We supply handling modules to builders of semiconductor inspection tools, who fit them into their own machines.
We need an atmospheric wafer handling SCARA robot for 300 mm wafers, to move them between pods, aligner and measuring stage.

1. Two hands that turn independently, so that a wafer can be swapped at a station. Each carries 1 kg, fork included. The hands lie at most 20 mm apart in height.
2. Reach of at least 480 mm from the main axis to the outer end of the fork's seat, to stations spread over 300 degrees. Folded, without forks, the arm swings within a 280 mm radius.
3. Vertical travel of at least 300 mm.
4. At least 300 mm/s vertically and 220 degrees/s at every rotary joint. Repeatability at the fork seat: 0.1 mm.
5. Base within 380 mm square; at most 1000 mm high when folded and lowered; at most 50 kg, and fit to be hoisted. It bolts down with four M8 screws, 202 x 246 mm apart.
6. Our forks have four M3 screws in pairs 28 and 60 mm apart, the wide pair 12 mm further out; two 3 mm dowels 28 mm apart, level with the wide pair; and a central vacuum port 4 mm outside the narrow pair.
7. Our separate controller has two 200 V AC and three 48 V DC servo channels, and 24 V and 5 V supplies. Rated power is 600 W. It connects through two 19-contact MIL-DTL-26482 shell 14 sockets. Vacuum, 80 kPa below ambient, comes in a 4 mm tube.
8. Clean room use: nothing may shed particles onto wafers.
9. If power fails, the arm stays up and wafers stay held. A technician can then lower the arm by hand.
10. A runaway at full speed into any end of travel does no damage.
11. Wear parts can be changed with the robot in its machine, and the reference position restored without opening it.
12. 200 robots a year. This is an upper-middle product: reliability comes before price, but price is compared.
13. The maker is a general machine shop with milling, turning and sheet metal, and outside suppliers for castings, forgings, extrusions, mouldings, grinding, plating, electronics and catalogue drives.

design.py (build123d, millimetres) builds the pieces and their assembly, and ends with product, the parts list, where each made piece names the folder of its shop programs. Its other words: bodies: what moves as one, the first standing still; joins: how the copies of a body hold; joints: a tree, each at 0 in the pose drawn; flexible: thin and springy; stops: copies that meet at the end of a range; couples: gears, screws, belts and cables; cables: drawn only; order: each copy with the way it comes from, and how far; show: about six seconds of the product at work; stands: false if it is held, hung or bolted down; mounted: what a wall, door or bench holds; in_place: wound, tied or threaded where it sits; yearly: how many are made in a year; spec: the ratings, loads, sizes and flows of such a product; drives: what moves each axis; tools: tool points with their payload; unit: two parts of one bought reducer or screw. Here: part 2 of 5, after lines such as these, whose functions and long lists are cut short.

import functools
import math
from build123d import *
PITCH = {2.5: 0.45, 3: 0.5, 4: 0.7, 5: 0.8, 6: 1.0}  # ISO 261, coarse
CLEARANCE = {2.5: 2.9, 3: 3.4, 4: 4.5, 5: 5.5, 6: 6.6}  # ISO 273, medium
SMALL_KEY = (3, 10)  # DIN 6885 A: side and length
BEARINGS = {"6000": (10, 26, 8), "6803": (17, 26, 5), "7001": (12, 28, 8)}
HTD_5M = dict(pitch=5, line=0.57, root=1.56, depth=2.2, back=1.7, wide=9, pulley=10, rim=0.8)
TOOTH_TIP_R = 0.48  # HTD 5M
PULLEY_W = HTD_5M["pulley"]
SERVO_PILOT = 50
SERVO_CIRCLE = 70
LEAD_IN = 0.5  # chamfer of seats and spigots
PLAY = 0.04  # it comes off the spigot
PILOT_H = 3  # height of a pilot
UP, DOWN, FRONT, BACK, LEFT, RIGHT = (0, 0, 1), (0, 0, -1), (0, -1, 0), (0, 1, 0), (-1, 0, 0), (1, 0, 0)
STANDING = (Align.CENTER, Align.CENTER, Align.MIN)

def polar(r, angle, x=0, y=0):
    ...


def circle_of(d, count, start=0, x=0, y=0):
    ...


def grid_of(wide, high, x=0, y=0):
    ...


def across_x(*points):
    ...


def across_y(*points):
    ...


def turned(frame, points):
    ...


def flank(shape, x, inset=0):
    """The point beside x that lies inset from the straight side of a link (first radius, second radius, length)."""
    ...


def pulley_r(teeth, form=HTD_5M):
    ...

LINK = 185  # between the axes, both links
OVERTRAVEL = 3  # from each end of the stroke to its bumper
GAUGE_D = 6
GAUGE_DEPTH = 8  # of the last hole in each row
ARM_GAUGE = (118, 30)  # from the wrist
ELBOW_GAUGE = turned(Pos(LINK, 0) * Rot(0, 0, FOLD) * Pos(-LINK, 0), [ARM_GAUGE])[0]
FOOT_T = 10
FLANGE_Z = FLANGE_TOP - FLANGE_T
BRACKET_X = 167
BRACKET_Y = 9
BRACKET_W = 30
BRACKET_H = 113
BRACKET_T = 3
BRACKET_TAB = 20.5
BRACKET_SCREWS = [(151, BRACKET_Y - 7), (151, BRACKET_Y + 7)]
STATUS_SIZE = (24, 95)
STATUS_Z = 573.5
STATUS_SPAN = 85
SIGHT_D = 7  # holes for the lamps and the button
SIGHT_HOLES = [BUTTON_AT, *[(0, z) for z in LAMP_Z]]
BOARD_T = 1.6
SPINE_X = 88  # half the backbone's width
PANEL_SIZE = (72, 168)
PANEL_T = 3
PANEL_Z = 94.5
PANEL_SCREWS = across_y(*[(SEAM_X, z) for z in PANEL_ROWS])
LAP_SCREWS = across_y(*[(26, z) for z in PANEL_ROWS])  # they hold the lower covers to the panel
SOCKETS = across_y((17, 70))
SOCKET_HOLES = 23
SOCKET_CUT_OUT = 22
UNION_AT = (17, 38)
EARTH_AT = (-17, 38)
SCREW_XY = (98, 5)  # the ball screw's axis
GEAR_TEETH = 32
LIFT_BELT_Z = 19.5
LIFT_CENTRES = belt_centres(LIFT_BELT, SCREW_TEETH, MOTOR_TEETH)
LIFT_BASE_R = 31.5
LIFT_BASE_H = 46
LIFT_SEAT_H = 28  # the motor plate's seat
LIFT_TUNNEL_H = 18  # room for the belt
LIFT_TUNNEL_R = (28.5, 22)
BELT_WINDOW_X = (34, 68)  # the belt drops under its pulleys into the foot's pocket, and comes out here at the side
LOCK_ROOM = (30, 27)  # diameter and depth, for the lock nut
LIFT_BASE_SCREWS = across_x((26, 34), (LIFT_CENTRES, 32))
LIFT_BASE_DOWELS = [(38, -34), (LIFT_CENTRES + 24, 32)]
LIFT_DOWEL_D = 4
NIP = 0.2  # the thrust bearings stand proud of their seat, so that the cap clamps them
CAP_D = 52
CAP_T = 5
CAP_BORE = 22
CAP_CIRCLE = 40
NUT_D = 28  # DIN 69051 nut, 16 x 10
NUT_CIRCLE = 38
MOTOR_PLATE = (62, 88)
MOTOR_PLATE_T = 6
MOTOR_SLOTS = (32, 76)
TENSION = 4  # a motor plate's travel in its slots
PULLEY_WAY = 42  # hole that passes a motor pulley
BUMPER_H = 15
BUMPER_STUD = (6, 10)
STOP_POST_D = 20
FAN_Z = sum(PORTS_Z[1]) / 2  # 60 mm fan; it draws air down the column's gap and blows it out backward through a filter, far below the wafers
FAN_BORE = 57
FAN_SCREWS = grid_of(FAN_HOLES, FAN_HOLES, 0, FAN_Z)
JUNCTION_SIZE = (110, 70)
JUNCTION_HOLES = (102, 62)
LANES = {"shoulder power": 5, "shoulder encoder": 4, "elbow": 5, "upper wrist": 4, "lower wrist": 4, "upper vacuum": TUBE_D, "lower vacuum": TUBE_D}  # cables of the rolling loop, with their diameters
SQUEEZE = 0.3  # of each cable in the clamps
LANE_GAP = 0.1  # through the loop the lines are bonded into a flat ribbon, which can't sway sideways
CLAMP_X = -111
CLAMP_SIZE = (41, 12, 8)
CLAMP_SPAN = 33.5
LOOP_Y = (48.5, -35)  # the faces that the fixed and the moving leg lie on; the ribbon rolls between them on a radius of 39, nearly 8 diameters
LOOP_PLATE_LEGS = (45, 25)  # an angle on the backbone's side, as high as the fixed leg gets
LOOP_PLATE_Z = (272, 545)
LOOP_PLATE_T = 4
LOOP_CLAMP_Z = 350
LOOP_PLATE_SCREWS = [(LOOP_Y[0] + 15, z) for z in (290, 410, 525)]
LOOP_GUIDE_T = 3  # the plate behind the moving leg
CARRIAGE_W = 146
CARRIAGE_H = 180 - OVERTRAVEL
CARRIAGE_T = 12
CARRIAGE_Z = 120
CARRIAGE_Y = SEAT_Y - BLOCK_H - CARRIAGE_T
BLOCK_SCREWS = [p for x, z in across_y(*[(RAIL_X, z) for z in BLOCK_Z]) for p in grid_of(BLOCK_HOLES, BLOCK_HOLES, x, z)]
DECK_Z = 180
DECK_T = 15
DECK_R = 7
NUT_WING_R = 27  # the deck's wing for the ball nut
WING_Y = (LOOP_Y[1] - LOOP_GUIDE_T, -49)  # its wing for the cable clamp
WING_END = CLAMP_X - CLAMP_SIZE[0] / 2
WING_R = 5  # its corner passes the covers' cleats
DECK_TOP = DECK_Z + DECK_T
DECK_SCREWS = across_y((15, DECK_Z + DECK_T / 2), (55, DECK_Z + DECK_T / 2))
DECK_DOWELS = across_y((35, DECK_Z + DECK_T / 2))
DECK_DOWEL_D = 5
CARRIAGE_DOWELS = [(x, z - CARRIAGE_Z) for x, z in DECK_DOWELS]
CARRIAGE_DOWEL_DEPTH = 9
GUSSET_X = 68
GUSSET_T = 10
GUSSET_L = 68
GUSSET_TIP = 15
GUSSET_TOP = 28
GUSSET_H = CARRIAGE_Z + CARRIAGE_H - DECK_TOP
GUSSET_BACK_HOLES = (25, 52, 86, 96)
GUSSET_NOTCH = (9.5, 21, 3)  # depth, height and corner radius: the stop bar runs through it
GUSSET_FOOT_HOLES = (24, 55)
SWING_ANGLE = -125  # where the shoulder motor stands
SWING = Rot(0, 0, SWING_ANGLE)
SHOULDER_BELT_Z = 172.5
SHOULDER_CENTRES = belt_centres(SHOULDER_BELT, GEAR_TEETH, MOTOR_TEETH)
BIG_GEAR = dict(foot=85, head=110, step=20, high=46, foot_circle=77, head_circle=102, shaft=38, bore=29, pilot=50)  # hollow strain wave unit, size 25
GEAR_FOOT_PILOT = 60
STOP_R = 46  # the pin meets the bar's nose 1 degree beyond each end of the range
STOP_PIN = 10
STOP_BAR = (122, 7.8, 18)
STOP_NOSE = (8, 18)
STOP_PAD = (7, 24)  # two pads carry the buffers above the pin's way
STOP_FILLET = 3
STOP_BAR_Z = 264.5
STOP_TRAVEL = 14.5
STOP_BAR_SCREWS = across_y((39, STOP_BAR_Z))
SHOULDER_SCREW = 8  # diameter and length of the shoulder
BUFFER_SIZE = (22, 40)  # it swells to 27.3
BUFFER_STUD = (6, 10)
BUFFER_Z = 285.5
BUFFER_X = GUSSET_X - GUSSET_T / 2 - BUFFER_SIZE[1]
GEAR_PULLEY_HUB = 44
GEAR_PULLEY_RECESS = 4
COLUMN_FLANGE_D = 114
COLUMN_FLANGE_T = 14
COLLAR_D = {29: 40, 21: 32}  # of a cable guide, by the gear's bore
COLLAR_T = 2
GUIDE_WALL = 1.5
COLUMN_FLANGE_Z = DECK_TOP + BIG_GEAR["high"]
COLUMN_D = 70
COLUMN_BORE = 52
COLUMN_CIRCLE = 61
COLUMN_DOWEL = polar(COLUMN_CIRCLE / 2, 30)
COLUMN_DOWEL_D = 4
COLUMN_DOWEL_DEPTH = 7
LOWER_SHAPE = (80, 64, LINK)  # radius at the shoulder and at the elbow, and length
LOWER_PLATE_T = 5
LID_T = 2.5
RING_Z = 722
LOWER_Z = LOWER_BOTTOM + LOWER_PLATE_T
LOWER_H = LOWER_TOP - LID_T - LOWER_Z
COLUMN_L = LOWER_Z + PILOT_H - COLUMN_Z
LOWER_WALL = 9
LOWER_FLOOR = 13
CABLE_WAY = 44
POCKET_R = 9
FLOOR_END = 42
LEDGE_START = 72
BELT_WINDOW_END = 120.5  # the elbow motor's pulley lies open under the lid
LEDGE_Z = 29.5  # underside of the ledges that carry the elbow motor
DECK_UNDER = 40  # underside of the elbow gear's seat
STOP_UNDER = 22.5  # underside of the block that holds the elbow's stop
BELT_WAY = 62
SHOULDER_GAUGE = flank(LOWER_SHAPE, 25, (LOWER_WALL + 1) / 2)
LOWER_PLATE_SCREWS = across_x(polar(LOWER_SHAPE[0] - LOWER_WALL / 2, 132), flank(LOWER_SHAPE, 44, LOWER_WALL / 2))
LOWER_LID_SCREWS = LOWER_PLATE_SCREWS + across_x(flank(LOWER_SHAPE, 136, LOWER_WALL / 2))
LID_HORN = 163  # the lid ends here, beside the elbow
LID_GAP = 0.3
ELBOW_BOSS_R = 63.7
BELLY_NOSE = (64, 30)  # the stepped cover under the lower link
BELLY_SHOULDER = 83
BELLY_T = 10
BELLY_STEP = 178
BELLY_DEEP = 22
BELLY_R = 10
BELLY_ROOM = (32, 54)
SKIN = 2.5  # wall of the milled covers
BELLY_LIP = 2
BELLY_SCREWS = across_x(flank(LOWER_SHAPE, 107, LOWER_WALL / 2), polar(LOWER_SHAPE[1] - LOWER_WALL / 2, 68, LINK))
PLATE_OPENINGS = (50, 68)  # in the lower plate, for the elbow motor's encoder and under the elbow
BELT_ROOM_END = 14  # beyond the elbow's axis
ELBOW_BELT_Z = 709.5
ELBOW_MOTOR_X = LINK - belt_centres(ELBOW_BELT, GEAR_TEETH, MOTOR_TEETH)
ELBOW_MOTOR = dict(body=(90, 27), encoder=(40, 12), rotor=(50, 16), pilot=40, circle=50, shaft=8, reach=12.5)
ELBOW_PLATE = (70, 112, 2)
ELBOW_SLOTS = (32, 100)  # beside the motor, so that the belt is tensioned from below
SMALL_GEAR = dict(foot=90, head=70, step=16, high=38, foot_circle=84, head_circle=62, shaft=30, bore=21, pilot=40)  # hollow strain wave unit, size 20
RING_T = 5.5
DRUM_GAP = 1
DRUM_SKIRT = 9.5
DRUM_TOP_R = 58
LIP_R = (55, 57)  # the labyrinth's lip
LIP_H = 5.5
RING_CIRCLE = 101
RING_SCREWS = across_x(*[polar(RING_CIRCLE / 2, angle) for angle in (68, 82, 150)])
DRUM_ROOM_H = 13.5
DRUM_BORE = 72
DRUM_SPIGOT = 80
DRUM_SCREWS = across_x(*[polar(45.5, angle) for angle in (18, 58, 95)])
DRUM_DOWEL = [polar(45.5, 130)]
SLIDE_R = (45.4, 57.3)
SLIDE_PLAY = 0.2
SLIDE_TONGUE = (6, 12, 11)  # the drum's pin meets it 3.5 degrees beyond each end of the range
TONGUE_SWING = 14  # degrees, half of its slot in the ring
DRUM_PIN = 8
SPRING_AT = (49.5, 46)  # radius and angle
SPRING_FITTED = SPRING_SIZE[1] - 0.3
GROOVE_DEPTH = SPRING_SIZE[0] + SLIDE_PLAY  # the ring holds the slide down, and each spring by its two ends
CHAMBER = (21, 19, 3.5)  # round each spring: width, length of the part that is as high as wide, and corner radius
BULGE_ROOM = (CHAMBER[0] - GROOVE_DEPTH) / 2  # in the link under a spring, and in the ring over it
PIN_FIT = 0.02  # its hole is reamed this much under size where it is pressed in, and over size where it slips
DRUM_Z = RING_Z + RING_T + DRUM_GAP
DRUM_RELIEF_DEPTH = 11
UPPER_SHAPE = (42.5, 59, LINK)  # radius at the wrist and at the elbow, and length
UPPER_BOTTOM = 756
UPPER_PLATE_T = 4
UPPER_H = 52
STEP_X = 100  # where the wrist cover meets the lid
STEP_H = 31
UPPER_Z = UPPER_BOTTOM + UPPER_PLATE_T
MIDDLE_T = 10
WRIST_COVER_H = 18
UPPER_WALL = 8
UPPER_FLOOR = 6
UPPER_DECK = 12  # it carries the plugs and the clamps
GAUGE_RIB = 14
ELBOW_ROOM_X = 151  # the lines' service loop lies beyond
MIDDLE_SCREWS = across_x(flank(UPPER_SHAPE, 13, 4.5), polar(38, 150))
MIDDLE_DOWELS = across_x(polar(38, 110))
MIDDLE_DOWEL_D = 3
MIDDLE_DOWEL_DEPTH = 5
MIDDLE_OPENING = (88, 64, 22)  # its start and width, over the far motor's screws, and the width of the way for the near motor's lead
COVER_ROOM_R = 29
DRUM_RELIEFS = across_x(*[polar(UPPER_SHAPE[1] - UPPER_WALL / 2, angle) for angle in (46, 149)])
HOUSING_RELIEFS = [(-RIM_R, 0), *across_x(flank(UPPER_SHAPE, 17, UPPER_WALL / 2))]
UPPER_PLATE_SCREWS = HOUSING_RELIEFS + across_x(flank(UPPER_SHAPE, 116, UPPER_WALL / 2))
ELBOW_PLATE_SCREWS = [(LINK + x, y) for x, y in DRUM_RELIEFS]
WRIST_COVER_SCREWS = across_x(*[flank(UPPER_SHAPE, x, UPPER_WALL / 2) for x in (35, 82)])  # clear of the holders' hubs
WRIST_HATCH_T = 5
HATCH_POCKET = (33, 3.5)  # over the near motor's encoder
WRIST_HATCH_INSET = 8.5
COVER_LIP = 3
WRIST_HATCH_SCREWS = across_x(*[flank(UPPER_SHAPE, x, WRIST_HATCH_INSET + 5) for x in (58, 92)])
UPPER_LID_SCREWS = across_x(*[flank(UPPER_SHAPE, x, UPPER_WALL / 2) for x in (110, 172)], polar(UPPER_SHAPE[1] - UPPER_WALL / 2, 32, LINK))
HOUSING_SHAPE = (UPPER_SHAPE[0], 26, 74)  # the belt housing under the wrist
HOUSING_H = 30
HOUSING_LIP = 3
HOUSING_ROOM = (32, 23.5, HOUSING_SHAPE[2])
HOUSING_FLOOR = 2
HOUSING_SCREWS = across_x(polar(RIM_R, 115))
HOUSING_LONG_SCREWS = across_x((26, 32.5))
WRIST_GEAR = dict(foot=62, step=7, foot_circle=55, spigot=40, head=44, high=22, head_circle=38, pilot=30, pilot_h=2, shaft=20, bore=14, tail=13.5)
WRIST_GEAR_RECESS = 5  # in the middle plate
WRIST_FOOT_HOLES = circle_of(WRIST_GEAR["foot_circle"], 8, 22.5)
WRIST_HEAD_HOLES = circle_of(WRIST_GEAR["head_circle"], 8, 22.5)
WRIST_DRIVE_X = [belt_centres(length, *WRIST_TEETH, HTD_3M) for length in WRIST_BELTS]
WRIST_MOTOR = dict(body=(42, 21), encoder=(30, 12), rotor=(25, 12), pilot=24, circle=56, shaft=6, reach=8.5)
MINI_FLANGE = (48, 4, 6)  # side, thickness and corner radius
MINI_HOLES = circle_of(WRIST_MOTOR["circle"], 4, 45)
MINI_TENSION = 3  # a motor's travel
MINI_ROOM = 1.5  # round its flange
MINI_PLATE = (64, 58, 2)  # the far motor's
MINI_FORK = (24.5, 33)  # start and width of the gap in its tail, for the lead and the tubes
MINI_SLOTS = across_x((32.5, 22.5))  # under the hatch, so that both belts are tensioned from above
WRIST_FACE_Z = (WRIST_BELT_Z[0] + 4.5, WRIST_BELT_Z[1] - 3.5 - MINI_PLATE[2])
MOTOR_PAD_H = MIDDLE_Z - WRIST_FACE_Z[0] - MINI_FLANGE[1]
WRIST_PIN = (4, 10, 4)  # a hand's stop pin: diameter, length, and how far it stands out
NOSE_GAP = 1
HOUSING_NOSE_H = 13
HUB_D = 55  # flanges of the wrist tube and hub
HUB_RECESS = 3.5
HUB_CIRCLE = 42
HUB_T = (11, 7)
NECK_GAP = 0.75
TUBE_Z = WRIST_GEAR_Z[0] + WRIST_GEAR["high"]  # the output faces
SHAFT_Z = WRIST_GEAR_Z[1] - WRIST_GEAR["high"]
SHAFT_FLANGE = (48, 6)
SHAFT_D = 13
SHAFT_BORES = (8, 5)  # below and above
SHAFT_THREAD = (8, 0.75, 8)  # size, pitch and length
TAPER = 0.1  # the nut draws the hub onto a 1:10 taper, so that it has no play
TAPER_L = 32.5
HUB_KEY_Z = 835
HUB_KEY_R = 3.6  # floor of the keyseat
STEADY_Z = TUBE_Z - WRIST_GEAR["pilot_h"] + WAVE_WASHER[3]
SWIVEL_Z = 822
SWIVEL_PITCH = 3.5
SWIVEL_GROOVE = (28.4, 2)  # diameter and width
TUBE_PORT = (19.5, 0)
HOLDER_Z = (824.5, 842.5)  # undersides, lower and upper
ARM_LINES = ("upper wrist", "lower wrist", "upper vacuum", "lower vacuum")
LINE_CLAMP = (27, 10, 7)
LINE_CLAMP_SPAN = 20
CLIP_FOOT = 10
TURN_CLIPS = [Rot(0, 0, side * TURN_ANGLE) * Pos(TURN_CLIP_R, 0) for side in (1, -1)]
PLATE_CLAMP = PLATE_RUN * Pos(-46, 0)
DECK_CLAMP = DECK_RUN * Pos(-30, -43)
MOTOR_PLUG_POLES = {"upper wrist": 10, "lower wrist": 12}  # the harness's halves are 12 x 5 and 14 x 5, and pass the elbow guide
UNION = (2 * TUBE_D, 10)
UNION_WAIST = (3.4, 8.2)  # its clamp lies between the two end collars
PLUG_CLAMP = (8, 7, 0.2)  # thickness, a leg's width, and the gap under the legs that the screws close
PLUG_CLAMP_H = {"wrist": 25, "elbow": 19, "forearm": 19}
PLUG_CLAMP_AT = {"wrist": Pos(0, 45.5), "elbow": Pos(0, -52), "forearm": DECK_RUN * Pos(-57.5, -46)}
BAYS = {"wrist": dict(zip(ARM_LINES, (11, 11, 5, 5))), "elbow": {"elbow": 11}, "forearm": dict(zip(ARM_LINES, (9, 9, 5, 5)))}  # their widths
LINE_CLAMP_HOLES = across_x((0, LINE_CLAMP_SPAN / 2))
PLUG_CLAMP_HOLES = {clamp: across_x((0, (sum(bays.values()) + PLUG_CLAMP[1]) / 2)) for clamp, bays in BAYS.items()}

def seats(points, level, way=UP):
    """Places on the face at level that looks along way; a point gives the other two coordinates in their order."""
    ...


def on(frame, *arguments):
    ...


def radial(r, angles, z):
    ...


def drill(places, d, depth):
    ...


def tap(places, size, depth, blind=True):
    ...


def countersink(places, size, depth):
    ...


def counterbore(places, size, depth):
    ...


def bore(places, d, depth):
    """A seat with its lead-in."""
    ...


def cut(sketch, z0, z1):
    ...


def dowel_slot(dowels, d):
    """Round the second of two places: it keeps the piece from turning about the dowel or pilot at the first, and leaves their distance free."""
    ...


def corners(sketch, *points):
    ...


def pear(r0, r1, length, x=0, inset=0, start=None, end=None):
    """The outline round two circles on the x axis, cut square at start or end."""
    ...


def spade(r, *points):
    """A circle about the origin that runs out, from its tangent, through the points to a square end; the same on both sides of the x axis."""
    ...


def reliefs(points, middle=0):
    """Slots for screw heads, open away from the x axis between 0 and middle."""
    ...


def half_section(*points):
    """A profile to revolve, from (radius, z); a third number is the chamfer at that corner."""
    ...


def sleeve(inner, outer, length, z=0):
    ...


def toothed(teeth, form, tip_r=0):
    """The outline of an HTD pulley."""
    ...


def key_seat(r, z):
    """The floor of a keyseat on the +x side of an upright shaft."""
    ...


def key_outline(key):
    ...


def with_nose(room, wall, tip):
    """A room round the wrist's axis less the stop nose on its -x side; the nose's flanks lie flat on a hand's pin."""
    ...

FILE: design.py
def make_connector_panel():
    def on_face(points):
        return seats([(-x, z - PANEL_Z) for x, z in points], PANEL_T)

    with BuildPart() as panel:
        with BuildSketch():
            RectangleRounded(*PANEL_SIZE, 3)
        extrude(amount=PANEL_T)
        countersink(on_face(PANEL_SCREWS), 3, PANEL_T)
        drill(on_face(FAN_SCREWS), CLEARANCE[4], PANEL_T)
        drill(on_face([(0, FAN_Z)]), FAN_BORE, PANEL_T)
        drill(on_face(SOCKETS), SOCKET_CUT_OUT, PANEL_T)
        tap(on_face([p for socket in SOCKETS for p in grid_of(SOCKET_HOLES, SOCKET_HOLES, *socket)]), 3, PANEL_T, blind=False)
        drill(on_face([UNION_AT]), CLEARANCE[6], PANEL_T)
        tap(on_face([EARTH_AT] + LAP_SCREWS), 4, PANEL_T, blind=False)
    return panel.part


def make_board_bracket():
    """The origin lies on the outer corner of the bend."""
    with BuildPart() as bracket:
        with BuildSketch(Plane.XZ) as section:
            Rectangle(BRACKET_TAB, BRACKET_T, align=Align.MAX)
            Rectangle(BRACKET_T, BRACKET_H, align=Align.MAX)
            fillet(corners(section, (-BRACKET_T, -BRACKET_T)), BRACKET_T)
            fillet(corners(section, (0, 0)), 2 * BRACKET_T)
        extrude(amount=BRACKET_W / 2, both=True)
        tap(seats(turned(Pos(-BRACKET_X, -BRACKET_Y), BRACKET_SCREWS), 0), 3, BRACKET_T, blind=False)
        drill(seats([(0, STATUS_Z - FLANGE_Z + side * STATUS_SPAN / 2) for side in (-1, 1)], 0, RIGHT), CLEARANCE[3], BRACKET_T)
        drill(seats([(y, z - FLANGE_Z) for y, z in SIGHT_HOLES], 0, RIGHT), SIGHT_D, BRACKET_T)
    return bracket.part


def bare_board(size, holes):
    with BuildPart() as board:
        Box(*size, BOARD_T, align=STANDING)
        drill(seats(holes, BOARD_T), 3.2, BOARD_T)
    return board.part


def make_status_board():
    return bare_board(STATUS_SIZE, across_x((0, STATUS_SPAN / 2)))


def make_junction_board():
    return bare_board(JUNCTION_SIZE, grid_of(*JUNCTION_HOLES))


def make_loop_plate():
    """An angle that stands on z = 0, its outer corner on the z axis: the long leg runs along -x, the short one along +y."""
    with BuildPart() as plate:
        with BuildSketch():
            Rectangle(LOOP_PLATE_LEGS[0], LOOP_PLATE_T, align=(Align.MAX, Align.MIN))
            Rectangle(LOOP_PLATE_T, LOOP_PLATE_LEGS[1], align=(Align.MAX, Align.MIN))
        extrude(amount=LOOP_PLATE_Z[1] - LOOP_PLATE_Z[0])
        drill(seats([(y - LOOP_Y[0], z - LOOP_PLATE_Z[0]) for y, z in LOOP_PLATE_SCREWS], 0, RIGHT), CLEARANCE[4], LOOP_PLATE_T)
        tap(seats([(CLAMP_X + SPINE_X + side * CLAMP_SPAN / 2, LOOP_CLAMP_Z - LOOP_PLATE_Z[0]) for side in (-1, 1)], 0, FRONT), 3, LOOP_PLATE_T, blind=False)
    return plate.part


def make_loop_guide():
    """The origin lies under the middle of the cable clamp."""
    with BuildPart() as plate:
        with BuildSketch():
            with Locations((0, -DECK_T / 2)):
                RectangleRounded(CLAMP_SIZE[0], CARRIAGE_Z + CARRIAGE_H - DECK_Z, 3, align=(Align.CENTER, Align.MIN))
            with Locations(*across_y((CLAMP_SPAN / 2, 0))):
                Circle(CLEARANCE[3] / 2, mode=Mode.SUBTRACT)
        extrude(amount=LOOP_GUIDE_T)
    return plate.part


def lane_x(name, names=LANES):
    widths, k = [LANES[line] + LANE_GAP for line in names], list(names).index(name)
    return sum(widths[:k]) + (widths[k] - sum(widths)) / 2


def grooved_clamp(names, size, span):
    """The lines run along y, and are squeezed against the face that it stands on."""
    with BuildPart() as clamp:
        Box(*size, align=STANDING)
        for name in names:
            with Locations((lane_x(name, names), 0)):
                Box(LANES[name] + 0.2, size[1], LANES[name] - SQUEEZE, align=STANDING, mode=Mode.SUBTRACT)
        drill(seats(across_y((span / 2, 0)), size[2]), CLEARANCE[3], size[2])
    return clamp.part


def make_cable_clamp():
    return grooved_clamp(LANES, CLAMP_SIZE, CLAMP_SPAN)


def make_line_clamp():
    return grooved_clamp(ARM_LINES, LINE_CLAMP, LINE_CLAMP_SPAN)


def bay_y(clamp, name):
    widths, k = list(BAYS[clamp].values()), list(BAYS[clamp]).index(name)
    return (sum(widths) - widths[k]) / 2 - sum(widths[:k])


def bay_height(clamp, name):
    """Of the union's waist, or of the plug that stands on edge in it."""
    return (UNION[0] + UNION_WAIST[0]) / 2 if "vacuum" in name else MOTOR_PLUG_POLES[name] + 4 if clamp == "forearm" else plug_length(name) - 2


def plug_clamp(clamp):
    """A bridge with a step for each plug and union, which it presses onto z = 0."""
    (thick, leg, gap), top = PLUG_CLAMP, PLUG_CLAMP_H[clamp]
    with BuildPart() as bridge:
        with Locations((0, 0, gap)):
            Box(thick, sum(BAYS[clamp].values()) + 2 * leg, top - gap, align=STANDING)
        for name, wide in BAYS[clamp].items():
            with Locations((0, bay_y(clamp, name))):
                Box(thick, wide, bay_height(clamp, name), align=STANDING, mode=Mode.SUBTRACT)
        drill(seats(PLUG_CLAMP_HOLES[clamp], top), CLEARANCE[3], top)
    return bridge.part


def make_wrist_plug_clamp():
    return plug_clamp("wrist")


def make_elbow_plug_clamp():
    return plug_clamp("elbow")


def make_forearm_plug_clamp():
    return plug_clamp("forearm")


# ---------------------------------------------------------------- lift and carriage
def make_lift_base():
    seat_start, seat_end, half = LIFT_CENTRES - MOTOR_PLATE[0] / 2 - TENSION, LIFT_CENTRES + MOTOR_PLATE[0] / 2, MOTOR_PLATE[1] / 2
    with BuildPart() as base:
        with BuildSketch() as plan:
            add(spade(LIFT_BASE_R, (seat_start, half), (seat_end, half)))
            fillet(corners(plan, *across_x((seat_end, half))), 6)
        extrude(amount=LIFT_BASE_H, dir=UP)
        with Locations((seat_start, 0, LIFT_SEAT_H)):
            Box(2 * MOTOR_PLATE[0], 2 * MOTOR_PLATE[1], LIFT_BASE_H, align=(Align.MIN, Align.CENTER, Align.MIN), mode=Mode.SUBTRACT)
        cut(pear(*LIFT_TUNNEL_R, LIFT_CENTRES), 0, LIFT_TUNNEL_H)
        with Locations((BELT_WINDOW_X[0], 0)):
            Box(BELT_WINDOW_X[1] - BELT_WINDOW_X[0], half, LIFT_TUNNEL_H, align=Align.MIN, mode=Mode.SUBTRACT)
        drill(seats([(LIFT_CENTRES, 0)], LIFT_SEAT_H), PULLEY_WAY, LIFT_SEAT_H)
        drill(seats([(0, 0)], 0, DOWN), *LOCK_ROOM)
        drill(seats([(0, 0)], LIFT_BASE_H), CAP_BORE, LIFT_BASE_H)
        bore(seats([(0, 0)], LIFT_BASE_H), BEARINGS["7001"][1], 2 * BEARINGS["7001"][2] - NIP)
        for level, way in ((seat_end, RIGHT), (half, BACK)):  # for the driver to the pulley's set screws
            drill(seats([(0, LIFT_BELT_Z - FOOT_T)], level, way), 5.5, MOTOR_PLATE[0] / 2)
        drill(seats(LIFT_BASE_DOWELS, 0, DOWN), LIFT_DOWEL_D, 9)
        tap(seats(circle_of(CAP_CIRCLE, 4, 45), LIFT_BASE_H), 4, 10)
        tap(seats(grid_of(*MOTOR_SLOTS, LIFT_CENTRES), LIFT_SEAT_H), 4, 10)
        tap(seats(LIFT_BASE_SCREWS, 0, DOWN), 4, 12)
    return base.part


def make_bearing_cap():
    with BuildPart() as cap:
        revolve(sleeve(CAP_BORE, CAP_D, CAP_T), Axis.Z)
        drill(seats(circle_of(CAP_CIRCLE, 4, 45), CAP_T), CLEARANCE[4], CAP_T)
    return cap.part


def make_motor_plate():
    """The motor bears on the top face."""
    with BuildPart() as plate:
        with BuildSketch():
            RectangleRounded(*MOTOR_PLATE, 6)
            with Locations(*grid_of(*MOTOR_SLOTS)):
                SlotCenterToCenter(TENSION, CLEARANCE[4], mode=Mode.SUBTRACT)
        extrude(amount=MOTOR_PLATE_T)
        bore(seats([(0, 0)], MOTOR_PLATE_T), SERVO_PILOT, MOTOR_PLATE_T)
        tap(seats(circle_of(SERVO_CIRCLE, 4, 45), MOTOR_PLATE_T), 4, MOTOR_PLATE_T, blind=False)
    return plate.part


def make_stop_post():
    r, high = STOP_POST_D / 2, CARRIAGE_Z - OVERTRAVEL - BUMPER_H - FOOT_T
    with BuildPart() as post:
        revolve(half_section((0, 0), (r, 0, LEAD_IN), (r, high, LEAD_IN), (0, high)), Axis.Z)
        tap(seats([(0, 0)], 0, DOWN), 4, 12)
    return post.part


def make_carriage_plate():
    """The front face lies at y = 0."""
    def on_plate(points, level, way):
        return seats([(x, z - CARRIAGE_Z) for x, z in points], level, way)

    with BuildPart() as plate:
        Box(CARRIAGE_W, CARRIAGE_T, CARRIAGE_H, align=(Align.CENTER, Align.MIN, Align.MIN))
        counterbore(on_plate(BLOCK_SCREWS, 0, FRONT), 4, CARRIAGE_T)
        counterbore(on_plate(DECK_SCREWS, CARRIAGE_T, BACK), 5, CARRIAGE_T)
        drill(on_plate(across_y(*[(GUSSET_X, DECK_TOP + z) for z in GUSSET_BACK_HOLES]), 0, FRONT), CLEARANCE[5], CARRIAGE_T)
        drill(seats(CARRIAGE_DOWELS[:1], 0, FRONT), DECK_DOWEL_D, CARRIAGE_T)
        extrude(Plane.XZ * dowel_slot(CARRIAGE_DOWELS, DECK_DOWEL_D), CARRIAGE_DOWEL_DEPTH, dir=BACK, mode=Mode.SUBTRACT)
        tap(on_plate(STOP_BAR_SCREWS, 0, FRONT), 6, CARRIAGE_T, blind=False)
        for level, way in ((0, DOWN), (CARRIAGE_H, UP)):
            tap(seats([(0, CARRIAGE_T / 2)], level, way), BUMPER_STUD[0], BUMPER_STUD[1] + 2)
    return plate.part


def make_stop_bar():
    """Its back lies at y = 0; the nose reaches over the column flange, and a riser carries the buffers' pads."""
    (length, thick, high), rise, side = STOP_BAR, BUFFER_Z - STOP_BAR_Z, BUFFER_SIZE[0]
    with BuildPart() as bar:
        with BuildSketch(Plane.XZ) as outline:
            Rectangle(length, high)
            Rectangle(2 * BUFFER_X, rise + side / 2 - 1, align=(Align.CENTER, Align.MIN))
            fillet(corners(outline, *across_y((BUFFER_X, high / 2))), STOP_FILLET)
            with Locations(*[(x, 0) for x, _ in STOP_BAR_SCREWS]):
                SlotCenterToCenter(2 * STOP_TRAVEL, SHOULDER_SCREW + 0.1, mode=Mode.SUBTRACT)
        extrude(amount=thick)
        Box(*STOP_NOSE, high, align=(Align.CENTER, Align.MAX, Align.CENTER))
        with Locations(*[(x, 0, rise) for x, _ in across_y((BUFFER_X - STOP_PAD[0] / 2, 0))]):
            Box(*STOP_PAD, side - 2, align=(Align.CENTER, Align.MAX, Align.CENTER))
        for way in (LEFT, RIGHT):
            tap(seats([(STOP_R - CARRIAGE_Y, rise)], way[0] * BUFFER_X, way), BUFFER_STUD[0], STOP_PAD[0], blind=False)
    return bar.part


def make_gusset():
    """It lies flat: x runs forward from the carriage plate, y up from the deck."""
    deep, high, corner = GUSSET_NOTCH
    with BuildPart() as gusset:
        with BuildSketch():
            Polygon((0, 0), (GUSSET_L, 0), (GUSSET_L, GUSSET_TIP), (GUSSET_TOP, GUSSET_H), (0, GUSSET_H), align=None)
            with Locations((0, STOP_BAR_Z - DECK_TOP)):
                RectangleRounded(2 * deep, high, corner, mode=Mode.SUBTRACT)
        extrude(amount=GUSSET_T / 2, both=True)
        tap(seats([(y, 0) for y in GUSSET_BACK_HOLES], 0, LEFT), 5, 15)
        tap(seats([(x, 0) for x in GUSSET_FOOT_HOLES], 0, FRONT), 5, 12)
    return gusset.part


def make_deck():
    half, lobe_l, lobe_w = CARRIAGE_W / 2, SHOULDER_CENTRES + MOTOR_PLATE[0] / 2, MOTOR_PLATE[1] / 2
    near, far = turned(SWING, across_x((lobe_l, lobe_w)))
    root = (near[0] + (WING_Y[1] - near[1]) / math.tan(math.radians(SWING_ANGLE)), WING_Y[1])
    chin, nut_x, nut_y = turned(SWING, [(BIG_GEAR["foot"] / 2, lobe_w)])[0], SCREW_XY[0] + NUT_WING_R, SCREW_XY[1] + NUT_WING_R
    outline = [(-half, CARRIAGE_Y), (-half, WING_Y[0]), (WING_END, WING_Y[0]), (WING_END, WING_Y[1]), root, near, far, chin,
               (half, nut_y - 2 * NUT_WING_R), (nut_x, nut_y - 2 * NUT_WING_R), (nut_x, nut_y), (half, nut_y), (half, CARRIAGE_Y)]
    with BuildPart() as deck:
        with BuildSketch() as plan:
            Polygon(*outline, align=None)
            fillet(corners(plan, outline[1], root, near, far, chin, outline[8], outline[11]), DECK_R)
            fillet(corners(plan, *outline[9:11]), NUT_WING_R - DECK_R)
            fillet(corners(plan, outline[3]), WING_R)
        extrude(amount=DECK_T)
        bore(seats([(0, 0)], DECK_T), GEAR_FOOT_PILOT, DECK_T)
        bore(seats([SCREW_XY], 0, DOWN), NUT_D + 0.5, DECK_T)
        drill(seats(turned(SWING, [(SHOULDER_CENTRES, 0)]), DECK_T), PULLEY_WAY, DECK_T)
        counterbore(seats(circle_of(BIG_GEAR["foot_circle"], 8, 22.5), 0, DOWN), 4, DECK_T)
        tap(seats(circle_of(NUT_CIRCLE, 4, 45, *SCREW_XY), DECK_T), 5, DECK_T, blind=False)
        drill(seats(across_y(*[(GUSSET_X, CARRIAGE_Y - y) for y in GUSSET_FOOT_HOLES]), DECK_T), CLEARANCE[5], DECK_T)
        tap(seats(turned(SWING, grid_of(*MOTOR_SLOTS, SHOULDER_CENTRES)), DECK_T), 4, DECK_T, blind=False)
        tap(seats([(x, z - DECK_Z) for x, z in DECK_SCREWS], CARRIAGE_Y, BACK), 5, 15)
        drill(seats([(x, z - DECK_Z) for x, z in DECK_DOWELS], CARRIAGE_Y, BACK), DECK_DOWEL_D, 10)
        tap(seats([(CLAMP_X + side * CLAMP_SPAN / 2, DECK_T / 2) for side in (-1, 1)], WING_Y[0], BACK), 3, 7)
    return deck.part


def gear_pulley(gear):
    """The middle of the teeth lies at z = 0; the hub is piloted on the gear's hollow shaft."""
    r, half, top = pulley_r(GEAR_TEETH), PULLEY_W / 2, PULLEY_W / 2 + GEAR_PULLEY_RECESS
    with BuildPart() as pulley:
        revolve(half_section((gear["bore"] / 2 - 0.5, -half), (r, -half), (r, half), (GEAR_PULLEY_HUB / 2, half), (GEAR_PULLEY_HUB / 2, top),
                             (gear["shaft"] / 2, top, LEAD_IN), (gear["shaft"] / 2, half), (gear["bore"] / 2 - 0.5, half)), Axis.Z)
        extrude(toothed(GEAR_TEETH, HTD_5M, TOOTH_TIP_R), top, both=True, mode=Mode.INTERSECT)
        drill(seats(shaft_holes(gear), half), CLEARANCE[3], PULLEY_W)
    return pulley.part


def shaft_holes(gear):
    return circle_of((gear["shaft"] + gear["bore"]) / 2, 4, 45)


def make_shoulder_pulley():
    return gear_pulley(BIG_GEAR)


def make_elbow_pulley():
    return gear_pulley(SMALL_GEAR)


def cable_guide(gear, length):
    """It hangs from its collar, whose underside lies at z = 0, through the gear's hollow shaft."""
    outer, collar = gear["bore"] / 2 - 1, COLLAR_D[gear["bore"]] / 2 - 0.1
    with BuildPart() as guide:
        revolve(half_section((outer - GUIDE_WALL, -length, LEAD_IN), (outer, -length, 0.3), (outer, 0), (collar, 0), (collar, COLLAR_T),
                             (outer - GUIDE_WALL, COLLAR_T, 1)), Axis.Z)
    return guide.part


def make_shoulder_guide():
    return cable_guide(BIG_GEAR, COLUMN_FLANGE_Z + PILOT_H - SHOULDER_BELT_Z + PULLEY_W)


def make_elbow_guide():
    return cable_guide(SMALL_GEAR, UPPER_Z + PILOT_H - ELBOW_BELT_Z + PULLEY_W)


def column_slot():
    return dowel_slot([(0, 0), COLUMN_DOWEL], COLUMN_DOWEL_D)


def make_column_flange():
    r, pilot, collar, seat = COLUMN_FLANGE_D / 2, BIG_GEAR["pilot"] / 2, COLLAR_D[BIG_GEAR["bore"]] / 2, COLUMN_FLANGE_T - PILOT_H
    with BuildPart() as flange:
        revolve(half_section((pilot, 0, LEAD_IN), (r, 0, LEAD_IN), (r, COLUMN_FLANGE_T, LEAD_IN), (COLUMN_D / 2, COLUMN_FLANGE_T, LEAD_IN),
                             (COLUMN_D / 2, seat),
                             (BIG_GEAR["bore"] / 2, seat, 1), (BIG_GEAR["bore"] / 2, PILOT_H + COLLAR_T), (collar, PILOT_H + COLLAR_T), (collar, PILOT_H),
                             (pilot, PILOT_H)), Axis.Z)
        counterbore(seats(circle_of(BIG_GEAR["head_circle"], 8, 22.5), COLUMN_FLANGE_T), 4, COLUMN_FLANGE_T)
        counterbore(seats(circle_of(COLUMN_CIRCLE, 6), 0, DOWN), 4, COLUMN_FLANGE_T)
        cut(column_slot(), seat - COLUMN_DOWEL_DEPTH, seat)
        drill(seats([(0, -STOP_R)], 0, DOWN), STOP_PIN - PIN_FIT, COLUMN_FLANGE_T)
    return flange.part


def make_column():
    r = (COLUMN_D - PLAY) / 2
    with BuildPart() as column:
        revolve(half_section((COLUMN_BORE / 2, 0), (r, 0, LEAD_IN), (r, COLUMN_L, LEAD_IN), (COLUMN_BORE / 2, COLUMN_L)), Axis.Z)
        for level, way in ((0, DOWN), (COLUMN_L, UP)):
            tap(seats(circle_of(COLUMN_CIRCLE, 6), level, way), 4, 12)
            drill(seats([COLUMN_DOWEL], level, way), COLUMN_DOWEL_D, 8)
    return column.part


# ---------------------------------------------------------------- lower link and elbow
def slide_arc(play, apex):
    """The stop slide's arc, between two ends that lie square to the springs and meet on the x axis at apex."""
    with BuildSketch() as outline:
        Circle(SLIDE_R[1] + play)
        Circle(SLIDE_R[0] - play, mode=Mode.SUBTRACT)
        Polygon((apex, 0), *across_x(polar(2 * SLIDE_R[1], SPRING_AT[1], apex)), align=None, mode=Mode.INTERSECT)
    return outline.sketch


def chambers(length):
    with BuildSketch() as outline:
        with PolarLocations(SPRING_AT[0], 2, -SPRING_AT[1], 4 * SPRING_AT[1]):
            RectangleRounded(CHAMBER[0], length, CHAMBER[2])
    return outline.sketch

def make_lower_link():
    top, stop_x = RING_Z - LOWER_Z, LINK + BELT_ROOM_END
    with BuildPart() as link:
        extrude(pear(*LOWER_SHAPE), LOWER_H, dir=UP)
        with Locations((LINK, 0, LOWER_H)):
            Cylinder(ELBOW_BOSS_R, top - LOWER_H, align=STANDING)
        with BuildSketch(Plane.XY.offset(LOWER_FLOOR)) as room:  # over the column, and round the elbow motor's pulley
            add(pear(*LOWER_SHAPE, inset=LOWER_WALL + 1, end=LEDGE_START))
            fillet(room.vertices().group_by(Axis.X)[-1], POCKET_R)
            RectangleRounded(BELT_WINDOW_END, BELT_WAY, POCKET_R, align=(Align.MIN, Align.CENTER))
        extrude(amount=LOWER_H - LOWER_FLOOR, mode=Mode.SUBTRACT)
        for end, high in ((None, STOP_UNDER), (stop_x, LEDGE_Z)):  # under the stop, and under the ledges
            with BuildSketch() as room:
                add(pear(*LOWER_SHAPE, inset=LOWER_WALL, start=FLOOR_END, end=end))
                fillet([v for v in room.vertices() if round(v.X, 3) in (FLOOR_END, stop_x)], POCKET_R)
            extrude(amount=high, mode=Mode.SUBTRACT)
        with BuildSketch(Plane.XY.offset(STOP_UNDER)) as room:  # the belt's way
            with Locations((LINK, 0)):
                Circle(LOWER_SHAPE[1] - LOWER_WALL - 1)
            split(bisect_by=Plane.YZ.offset(stop_x - 1), keep=Keep.BOTTOM)
            fillet(room.vertices().group_by(Axis.X)[-1], POCKET_R)
            SlotCenterPoint(((ELBOW_MOTOR_X + LINK) / 2, 0), (LINK, 0), BELT_WAY)
        extrude(amount=DECK_UNDER - STOP_UNDER, mode=Mode.SUBTRACT)
        for outline, more in ((slide_arc(SLIDE_PLAY, 0), 0), (chambers(SPRING_FITTED), 0), (chambers(CHAMBER[1]), BULGE_ROOM)):
            cut(Pos(LINK, 0) * outline, top - GROOVE_DEPTH - more, top)
        bore(seats([(0, 0)], 0, DOWN), COLUMN_D, PILOT_H)
        drill(seats([(0, 0)], 0, DOWN), CABLE_WAY, LOWER_FLOOR)
        bore(seats([(LINK, 0)], top), GEAR_FOOT_PILOT, top - DECK_UNDER)
        drill(seats(circle_of(COLUMN_CIRCLE, 6), LOWER_FLOOR), CLEARANCE[4], LOWER_FLOOR)
        cut(column_slot(), PILOT_H, PILOT_H + COLUMN_DOWEL_DEPTH)
        drill(seats([SHOULDER_GAUGE], LOWER_H), GAUGE_D, LOWER_H)
        drill(seats([ELBOW_GAUGE], LOWER_H), GAUGE_D, GAUGE_DEPTH)
        tap(on(Pos(LINK, 0), circle_of(SMALL_GEAR["foot_circle"], 8, 22.5) + RING_SCREWS, top), 3, 8)
        tap(seats(floor_holes(), LOWER_FLOOR), 3, 7)
        tap(seats(grid_of(*ELBOW_SLOTS, ELBOW_MOTOR_X), LOWER_H), 4, LOWER_H - LEDGE_Z, blind=False)
        tap(seats(LOWER_LID_SCREWS, LOWER_H), 3, 8)
        tap(seats(LOWER_PLATE_SCREWS + BELLY_SCREWS, 0, DOWN), 3, 9)
    return link.part


def floor_holes():
    """For the clamps and the clip over the column."""
    return [*turned(TURN_CLIPS[0], LINE_CLAMP_HOLES), *turned(TURN_CLIPS[1], [(0, -CLIP_FOOT)]),
            *[point for clamp in ("wrist", "elbow") for point in turned(PLUG_CLAMP_AT[clamp], PLUG_CLAMP_HOLES[clamp])]]


def make_lower_lid():
    with BuildPart() as lid:
        with BuildSketch():
            add(pear(*LOWER_SHAPE, end=LID_HORN))
            with Locations((LINK, 0)):
                Circle(LOWER_SHAPE[1] + LID_GAP, mode=Mode.SUBTRACT)
        extrude(amount=LID_T)
        countersink(seats(LOWER_LID_SCREWS, LID_T), 3, LID_T)
        drill(seats([SHOULDER_GAUGE, ELBOW_GAUGE], LID_T), CLEARANCE[GAUGE_D], LID_T)
    return lid.part


def belly_room(start=None):
    return pear(*BELLY_ROOM, LINK - ELBOW_MOTOR_X, ELBOW_MOTOR_X, start=start)


def make_lower_plate():
    with BuildPart() as plate:
        extrude(pear(*LOWER_SHAPE), LOWER_PLATE_T, dir=UP)
        for x, d in zip((ELBOW_MOTOR_X, LINK), PLATE_OPENINGS):
            drill(seats([(x, 0)], 0, DOWN), d, LOWER_PLATE_T)
        drill(seats([(0, 0)], 0, DOWN), COLUMN_D + 1, LOWER_PLATE_T)
        drill(seats(BELLY_SCREWS, 0, DOWN), CLEARANCE[3], LOWER_PLATE_T)
        drill(seats([SHOULDER_GAUGE], 0, DOWN), CLEARANCE[GAUGE_D], LOWER_PLATE_T)
        countersink(seats(LOWER_PLATE_SCREWS, 0, DOWN), 3, LOWER_PLATE_T)
        tap(on(PLATE_CLAMP, LINE_CLAMP_HOLES, 0, DOWN), 3, LOWER_PLATE_T, blind=False)
    return plate.part


def make_elbow_motor_plate():
    with BuildPart() as plate:
        with BuildSketch():
            RectangleRounded(*ELBOW_PLATE[:2], 6)
            Circle(ELBOW_MOTOR["pilot"] / 2 + 0.1, mode=Mode.SUBTRACT)
            with PolarLocations(ELBOW_MOTOR["circle"] / 2, 4):
                Circle(CLEARANCE[4] / 2, mode=Mode.SUBTRACT)
            with Locations(*grid_of(*ELBOW_SLOTS)):
                SlotCenterToCenter(TENSION, CLEARANCE[4], mode=Mode.SUBTRACT)
        extrude(amount=ELBOW_PLATE[2])
    return plate.part


def make_belly_cover():
    """Its rim lies at z = 0."""
    shoulders = across_x(flank(LOWER_SHAPE, BELLY_SHOULDER))
    noses = across_x(BELLY_NOSE)
    with BuildPart() as cover:
        with BuildSketch() as plan:
            add(pear(*LOWER_SHAPE, start=BELLY_SHOULDER))
            Polygon(shoulders[0], shoulders[1], noses[1], noses[0], align=None)
            fillet(corners(plan, *shoulders, *noses), BELLY_R)
        extrude(amount=-BELLY_T)
        extrude(pear(*LOWER_SHAPE, start=BELLY_STEP), BELLY_DEEP, dir=DOWN)
        cut(belly_room(), SKIN - BELLY_T, 0)
        with BuildSketch() as room:
            add(belly_room(BELLY_STEP + SKIN))
            fillet(room.vertices().group_by(Axis.X)[0], POCKET_R)
        extrude(amount=SKIN - BELLY_DEEP, mode=Mode.SUBTRACT)
        cut(reliefs(BELLY_SCREWS, LINK), -BELLY_DEEP, -BELLY_LIP)
        drill(seats(BELLY_SCREWS, 0), CLEARANCE[3], BELLY_LIP)
    return cover.part


def make_elbow_ring():
    r, inner, top = LOWER_SHAPE[1], SMALL_GEAR["foot"] / 2 + 0.1, RING_T + LIP_H
    with BuildPart() as ring:
        revolve(half_section((inner, 0, LEAD_IN), (r, 0, 0.3), (r, RING_T), (LIP_R[1], RING_T), (LIP_R[1], top, LEAD_IN), (LIP_R[0], top), (LIP_R[0], RING_T),
                             (inner, RING_T)), Axis.Z)
        countersink(seats(RING_SCREWS, RING_T), 3, RING_T)
        with BuildSketch():  # for the stop slide's tongue
            SlotArc(Edge.make_circle(RING_CIRCLE / 2, start_angle=-TONGUE_SWING, end_angle=TONGUE_SWING), SLIDE_TONGUE[0] + 4 * SLIDE_PLAY)
        extrude(amount=RING_T, mode=Mode.SUBTRACT)
        cut(chambers(CHAMBER[1]), 0, BULGE_ROOM)
    return ring.part


def make_stop_slide():
    """It lies round the elbow's axis."""
    high = GROOVE_DEPTH - SLIDE_PLAY / 2
    with BuildPart() as slide:
        extrude(slide_arc(0, SPRING_FITTED / 2 / math.sin(math.radians(SPRING_AT[1]))), high, dir=UP)
        with BuildSketch(Plane.XY.offset(high)):
            with Locations((RING_CIRCLE / 2, 0)):
                SlotOverall(SLIDE_TONGUE[1], SLIDE_TONGUE[0], rotation=90)
        extrude(amount=SLIDE_TONGUE[2])
    return slide.part


def make_elbow_drum():
    """A hood over the elbow gear; its crown is the upper link's pilot."""
    r, skirt, top, spigot = LOWER_SHAPE[1], LIP_R[1] + DRUM_GAP, UPPER_BOTTOM - DRUM_Z, (DRUM_SPIGOT - PLAY) / 2
    seat, pilot, collar, hole = UPPER_Z - DRUM_Z, SMALL_GEAR["pilot"] / 2, COLLAR_D[SMALL_GEAR["bore"]] / 2, SMALL_GEAR["bore"] / 2
    crown = seat + UPPER_FLOOR + 1
    with BuildPart() as drum:
        revolve(half_section((skirt, 0, LEAD_IN), (r, 0, 0.3), (r, DRUM_SKIRT), (DRUM_TOP_R, top), (spigot, top), (spigot, crown, LEAD_IN),
                             (hole, crown, LEAD_IN),
                             (hole, seat + PILOT_H + COLLAR_T), (collar, seat + PILOT_H + COLLAR_T), (collar, seat + PILOT_H), (pilot, seat + PILOT_H),
                             (pilot, seat, LEAD_IN),
                             (DRUM_BORE / 2, seat), (DRUM_BORE / 2, DRUM_ROOM_H, LEAD_IN), (skirt, DRUM_ROOM_H)), Axis.Z)
        cut(reliefs(DRUM_RELIEFS), top - DRUM_RELIEF_DEPTH, top)
        drill(seats(circle_of(SMALL_GEAR["head_circle"], 8, 22.5), crown), CLEARANCE[3], crown - seat)
        tap(seats(DRUM_SCREWS, top), 4, top - DRUM_ROOM_H, blind=False)
        drill(seats(DRUM_DOWEL, top), 4, 6)
        drill(seats([(-RING_CIRCLE / 2, 0)], top), DRUM_PIN - PIN_FIT, top - DRUM_ROOM_H)
    return drum.part


# ---------------------------------------------------------------- upper link, wrists and hands
def motor_room(x, length, wide):
    """Round a wrist motor's flange or plate, with its travel; it starts where the flange does."""
    with BuildSketch() as room:
        with Locations((x - (MINI_FLANGE[0] + MINI_TENSION) / 2 - MINI_ROOM, 0)):
            RectangleRounded(length + MINI_TENSION + 2 * MINI_ROOM, wide + 2 * MINI_ROOM, POCKET_R, align=(Align.MIN, Align.CENTER))
    return room.sketch


def drum_slot():
    return Pos(LINK, 0) * dowel_slot([(0, 0), *DRUM_DOWEL], 4)


def make_upper_link():
    seat = WRIST_FACE_Z[1] - UPPER_Z
    with BuildPart() as link:
        extrude(pear(*UPPER_SHAPE), STEP_H, dir=UP)
        extrude(pear(*UPPER_SHAPE, start=STEP_X), UPPER_H, dir=UP)
        with BuildSketch(Plane.XY.offset(UPPER_DECK)) as room:  # a rib round the gauge hole keeps it shut
            add(pear(*UPPER_SHAPE, inset=UPPER_WALL))
            SlotCenterPoint((ARM_GAUGE[0], UPPER_SHAPE[1]), ARM_GAUGE, GAUGE_RIB, mode=Mode.SUBTRACT)
            fillet(corners(room, *[flank(UPPER_SHAPE, ARM_GAUGE[0] + side * GAUGE_RIB / 2, UPPER_WALL) for side in (-1, 1)]), POCKET_R)
        extrude(amount=UPPER_H - UPPER_DECK, mode=Mode.SUBTRACT)
        with BuildSketch(Plane.XY.offset(UPPER_FLOOR)) as room:  # round the drum's crown, and the belts' way
            add(pear(*UPPER_SHAPE, inset=UPPER_WALL, start=ELBOW_ROOM_X))
            fillet(room.vertices().group_by(Axis.X)[0], POCKET_R)
            with Locations((LINK, 0)):
                Circle(DRUM_SPIGOT / 2 + 1)
            add(pear(HOUSING_ROOM[0], MINI_FLANGE[0] / 2, WRIST_DRIVE_X[1]))
        extrude(amount=UPPER_DECK - UPPER_FLOOR, mode=Mode.SUBTRACT)
        cut(motor_room(WRIST_DRIVE_X[1], *MINI_PLATE[:2]), seat, UPPER_DECK)  # the far motor's seat
        cut(motor_room(WRIST_DRIVE_X[1], MINI_FLANGE[0], MINI_FLANGE[0]), 0, seat)
        drill(seats([(HOUSING_ROOM[2], 0)], 0, DOWN), 2 * HOUSING_ROOM[1], seat)  # for its lead and the tubes
        bore(seats([(0, 0)], 0, DOWN), WRIST_GEAR["spigot"], UPPER_FLOOR)
        bore(seats([(LINK, 0)], 0, DOWN), DRUM_SPIGOT, UPPER_FLOOR)
        drill(on(Pos(LINK, 0), DRUM_SCREWS, UPPER_FLOOR), CLEARANCE[4], UPPER_FLOOR)
        cut(drum_slot(), 0, UPPER_FLOOR)
        drill(seats(MIDDLE_DOWELS, STEP_H), MIDDLE_DOWEL_D, 6)
        drill(seats([ARM_GAUGE], UPPER_H), GAUGE_D, UPPER_H)
        tap(seats(WRIST_FOOT_HOLES, 0, DOWN), 3, UPPER_FLOOR, blind=False)
        tap(on(Pos(WRIST_DRIVE_X[1], 0), MINI_SLOTS, seat), 3, seat, blind=False)
        tap(on(DECK_CLAMP, LINE_CLAMP_HOLES, UPPER_DECK) + on(PLUG_CLAMP_AT["forearm"], PLUG_CLAMP_HOLES["forearm"], UPPER_DECK), 3, 7)
        tap(seats(WRIST_COVER_SCREWS + MIDDLE_SCREWS, STEP_H), 3, 8)
        tap(seats(UPPER_LID_SCREWS, UPPER_H), 3, 8)
        tap(seats(UPPER_PLATE_SCREWS + HOUSING_SCREWS + HOUSING_LONG_SCREWS + ELBOW_PLATE_SCREWS, 0, DOWN), 3, 9)
    return link.part


def make_upper_plate():
    with BuildPart() as plate:
        extrude(pear(*UPPER_SHAPE), UPPER_PLATE_T, dir=UP)
        cut(pear(*HOUSING_ROOM), 0, UPPER_PLATE_T)
        drill(seats([(LINK, 0)], UPPER_PLATE_T), DRUM_SPIGOT + 0.5, UPPER_PLATE_T)
        drill(on(Pos(LINK, 0), DRUM_SCREWS + DRUM_DOWEL, UPPER_PLATE_T), CLEARANCE[4], UPPER_PLATE_T)
        drill(seats([ARM_GAUGE], UPPER_PLATE_T), CLEARANCE[GAUGE_D], UPPER_PLATE_T)
        drill(seats(UPPER_PLATE_SCREWS + ELBOW_PLATE_SCREWS + HOUSING_SCREWS + HOUSING_LONG_SCREWS, UPPER_PLATE_T), CLEARANCE[3], UPPER_PLATE_T)
    return plate.part


def make_wrist_housing():
    with BuildPart() as housing:
        extrude(pear(*HOUSING_SHAPE), HOUSING_H, dir=UP)
        cut(pear(*HOUSING_ROOM), HOUSING_NOSE_H, HOUSING_H)
        cut(with_nose(pear(*HOUSING_ROOM), HOUSING_ROOM[0], SHAFT_FLANGE[0] / 2 + NOSE_GAP), HOUSING_FLOOR, HOUSING_NOSE_H)
        cut(reliefs(HOUSING_RELIEFS, HOUSING_SHAPE[2]), 0, HOUSING_H)
        cut(reliefs(HOUSING_SCREWS), 0, HOUSING_H - HOUSING_LIP)
        drill(seats(HOUSING_SCREWS, HOUSING_H), CLEARANCE[3], HOUSING_LIP)
        countersink(seats(HOUSING_LONG_SCREWS, 0, DOWN), 3, HOUSING_H)
    return housing.part


def make_middle_plate():
    """The lower hand's gear hangs in its underside and that hand's motor under a pad, so that their belt is fitted and tensioned before the plate goes in."""
    x, (start, wide, way), pad = WRIST_DRIVE_X[0], MIDDLE_OPENING, MINI_FLANGE[0] + 1
    with BuildPart() as plate:
        extrude(pear(*UPPER_SHAPE, end=STEP_X - 0.1), MIDDLE_T, dir=UP)
        with BuildSketch():
            with Locations((x, 0)):
                RectangleRounded(pad, pad, MINI_FLANGE[2])
        extrude(amount=-MOTOR_PAD_H)
        with BuildSketch(Plane.XY.offset(MIDDLE_T)):
            Circle(WRIST_GEAR["head"] / 2 + 1)
            with Locations((x, 0)):
                SlotCenterToCenter(MINI_TENSION, WRIST_MOTOR["body"][0] + 1)
                Rectangle(STEP_X, way, align=(Align.MIN, Align.CENTER))
                with Locations(*MINI_HOLES):
                    SlotCenterToCenter(MINI_TENSION, CLEARANCE[3])
            with Locations((start, 0)):
                RectangleRounded(STEP_X, wide, POCKET_R, align=(Align.MIN, Align.CENTER))
        extrude(amount=-MIDDLE_T - MOTOR_PAD_H, mode=Mode.SUBTRACT)
        bore(seats([(0, 0)], 0, DOWN), WRIST_GEAR["foot"], WRIST_GEAR_RECESS)
        tap(seats(WRIST_FOOT_HOLES, MIDDLE_T), 3, MIDDLE_T - WRIST_GEAR_RECESS, blind=False)
        counterbore(seats(MIDDLE_SCREWS, MIDDLE_T), 3, MIDDLE_T)
        drill(seats(MIDDLE_DOWELS[:1], MIDDLE_T), MIDDLE_DOWEL_D, MIDDLE_T)
        cut(dowel_slot(MIDDLE_DOWELS, MIDDLE_DOWEL_D), 0, MIDDLE_DOWEL_DEPTH)
        drill(seats(WRIST_COVER_SCREWS, MIDDLE_T), CLEARANCE[3], MIDDLE_T)
    return plate.part


def wrist_hatch_outline(gap, end):
    with BuildSketch() as outline:
        add(pear(*UPPER_SHAPE, inset=WRIST_HATCH_INSET + gap, start=gap, end=end))
        fillet(outline.vertices().group_by(Axis.X)[0], POCKET_R)
    return outline.sketch


def make_wrist_cover():
    """Open toward the elbow, so that it slides off under the holders."""
    with BuildPart() as cover:
        extrude(pear(*UPPER_SHAPE, end=STEP_X - 0.1), WRIST_COVER_H, dir=UP)
        cut(with_nose(pear(COVER_ROOM_R, COVER_ROOM_R, LINK), COVER_ROOM_R, WRIST_GEAR["head"] / 2 + NOSE_GAP), 0, WRIST_COVER_H - COVER_LIP)
        cut(wrist_hatch_outline(0, LINK), WRIST_COVER_H - WRIST_HATCH_T, WRIST_COVER_H)
        drill(seats([(0, 0)], WRIST_COVER_H), HUB_D + 2 * NECK_GAP, COVER_LIP)
        counterbore(seats(WRIST_COVER_SCREWS, WRIST_COVER_H), 3, WRIST_COVER_H)
        tap(seats(WRIST_HATCH_SCREWS, WRIST_COVER_H - WRIST_HATCH_T), 3, 7)
    return cover.part


def make_wrist_hatch():  # over the wrist drives
    with BuildPart() as hatch:
        extrude(wrist_hatch_outline(LID_GAP, STEP_X - 0.1), WRIST_HATCH_T, dir=UP)
        drill(seats([(0, 0)], WRIST_HATCH_T), HUB_D + 2 * NECK_GAP, WRIST_HATCH_T)
        with BuildSketch():
            with Locations((WRIST_DRIVE_X[0], 0)):
                SlotCenterToCenter(MINI_TENSION, HATCH_POCKET[0])
        extrude(amount=HATCH_POCKET[1], mode=Mode.SUBTRACT)
        countersink(seats(WRIST_HATCH_SCREWS, WRIST_HATCH_T), 3, WRIST_HATCH_T)
    return hatch.part


def make_upper_lid():
    with BuildPart() as lid:
        extrude(pear(*UPPER_SHAPE, start=STEP_X + LID_GAP), LID_T, dir=UP)
        countersink(seats(UPPER_LID_SCREWS, LID_T), 3, LID_T)
        drill(seats([ARM_GAUGE], LID_T), CLEARANCE[GAUGE_D], LID_T)
    return lid.part


def make_wrist_motor_plate():
    """The far motor hangs under it. It lies on the link's floor on both sides of the motor, and is screwed down by its forked tail."""
    with BuildPart() as plate:
        with BuildSketch():
            with Locations((-MINI_FLANGE[0] / 2, 0)):
                RectangleRounded(*MINI_PLATE[:2], MINI_FLANGE[2], align=(Align.MIN, Align.CENTER))
            with Locations((MINI_FORK[0], 0)):
                RectangleRounded(MINI_PLATE[0], MINI_FORK[1], 3, align=(Align.MIN, Align.CENTER), mode=Mode.SUBTRACT)
            Circle(WRIST_MOTOR["pilot"] / 2 + 0.1, mode=Mode.SUBTRACT)
            with Locations(*MINI_HOLES):
                Circle(CLEARANCE[3] / 2, mode=Mode.SUBTRACT)
            with Locations(*MINI_SLOTS):
                SlotCenterToCenter(MINI_TENSION, CLEARANCE[3], mode=Mode.SUBTRACT)
        extrude(amount=MINI_PLATE[2])
    return plate.part


def stop_pin_seat(d, z):
    """Where a hand's stop pin enters a round of diameter d."""
    return radial(d / 2, [0], z)


def make_wrist_tube():
    """It stands on the lower hand's gear at z = 0 and carries that hand's holder."""
    top, body, hub, seat = HOLDER_Z[0] + HUB_RECESS - TUBE_Z, WRIST_GEAR["head"] / 2, (HUB_D - PLAY) / 2, BEARINGS["6803"][1] / 2
    neck, spigot, tip, swivel = top - HUB_T[0], (WRIST_GEAR["pilot"] - PLAY) / 2, 0.2 - WRIST_GEAR["pilot_h"], SWIVEL_Z - TUBE_Z
    with BuildPart() as tube:
        revolve(half_section((seat, tip, LEAD_IN), (spigot, tip, LEAD_IN), (spigot, 0), (body, 0), (body, neck), (hub, neck), (hub, top, LEAD_IN),
                             (seat, top, LEAD_IN)), Axis.Z)
        with Locations(*[(0, 0, swivel + k * SWIVEL_PITCH) for k in (-1, 0, 1)]):
            Cylinder(SWIVEL_GROOVE[0] / 2, SWIVEL_GROOVE[1], mode=Mode.SUBTRACT)
        counterbore(seats(WRIST_HEAD_HOLES, top), 3, top)
        tap(seats(circle_of(HUB_CIRCLE, 4, 45), top), 4, 7)
        drill(seats([polar(HUB_CIRCLE / 2, 90)], top), 3, 7)
        drill(stop_pin_seat(2 * body, neck / 2), WRIST_PIN[0] - PIN_FIT, WRIST_PIN[1] - WRIST_PIN[2])
        for place, depth in ((seats([TUBE_PORT], top), top - swivel), (radial(hub, [0], swivel), hub - seat)):  # the vacuum's way
            drill(place, 3, 4)
            drill(place, 3 - PITCH[3], depth)
    return tube.part


def make_wrist_shaft():
    """It hangs on the upper hand's gear at z = 0 and rises through both gears to the hub."""
    (flange, thick), spigot, spigot_h = SHAFT_FLANGE, (WRIST_GEAR["pilot"] - PLAY) / 2, WRIST_GEAR["pilot_h"] - 0.2
    start, wide, narrow, stud = STEADY_Z - SHAFT_Z, SHAFT_BORES[0] / 2, SHAFT_BORES[1] / 2, SHAFT_THREAD[0] / 2
    end, step = start + TAPER_L, start - thick
    with BuildPart() as shaft:
        revolve(half_section((wide, -thick, 1.5), (flange / 2, -thick), (flange / 2, 0), (spigot, 0), (spigot, spigot_h, LEAD_IN), (SHAFT_D / 2, spigot_h),
                             (SHAFT_D / 2, start), ((SHAFT_D - TAPER * TAPER_L) / 2, end), (stud, end), (stud, end + SHAFT_THREAD[2], LEAD_IN),
                             (narrow, end + SHAFT_THREAD[2], 0.3), (narrow, step + 0.6 * (wide - narrow)), (wide, step)), Axis.Z)
        extrude(key_seat(HUB_KEY_R, HUB_KEY_Z - SHAFT_Z) * key_outline(SMALL_KEY), SMALL_KEY[0], mode=Mode.SUBTRACT)
        countersink(seats(WRIST_HEAD_HOLES, -thick, DOWN), 3, thick)
        drill(stop_pin_seat(flange, -thick / 2), WRIST_PIN[0] - PIN_FIT, WRIST_PIN[1] - WRIST_PIN[2])
    return shaft.part
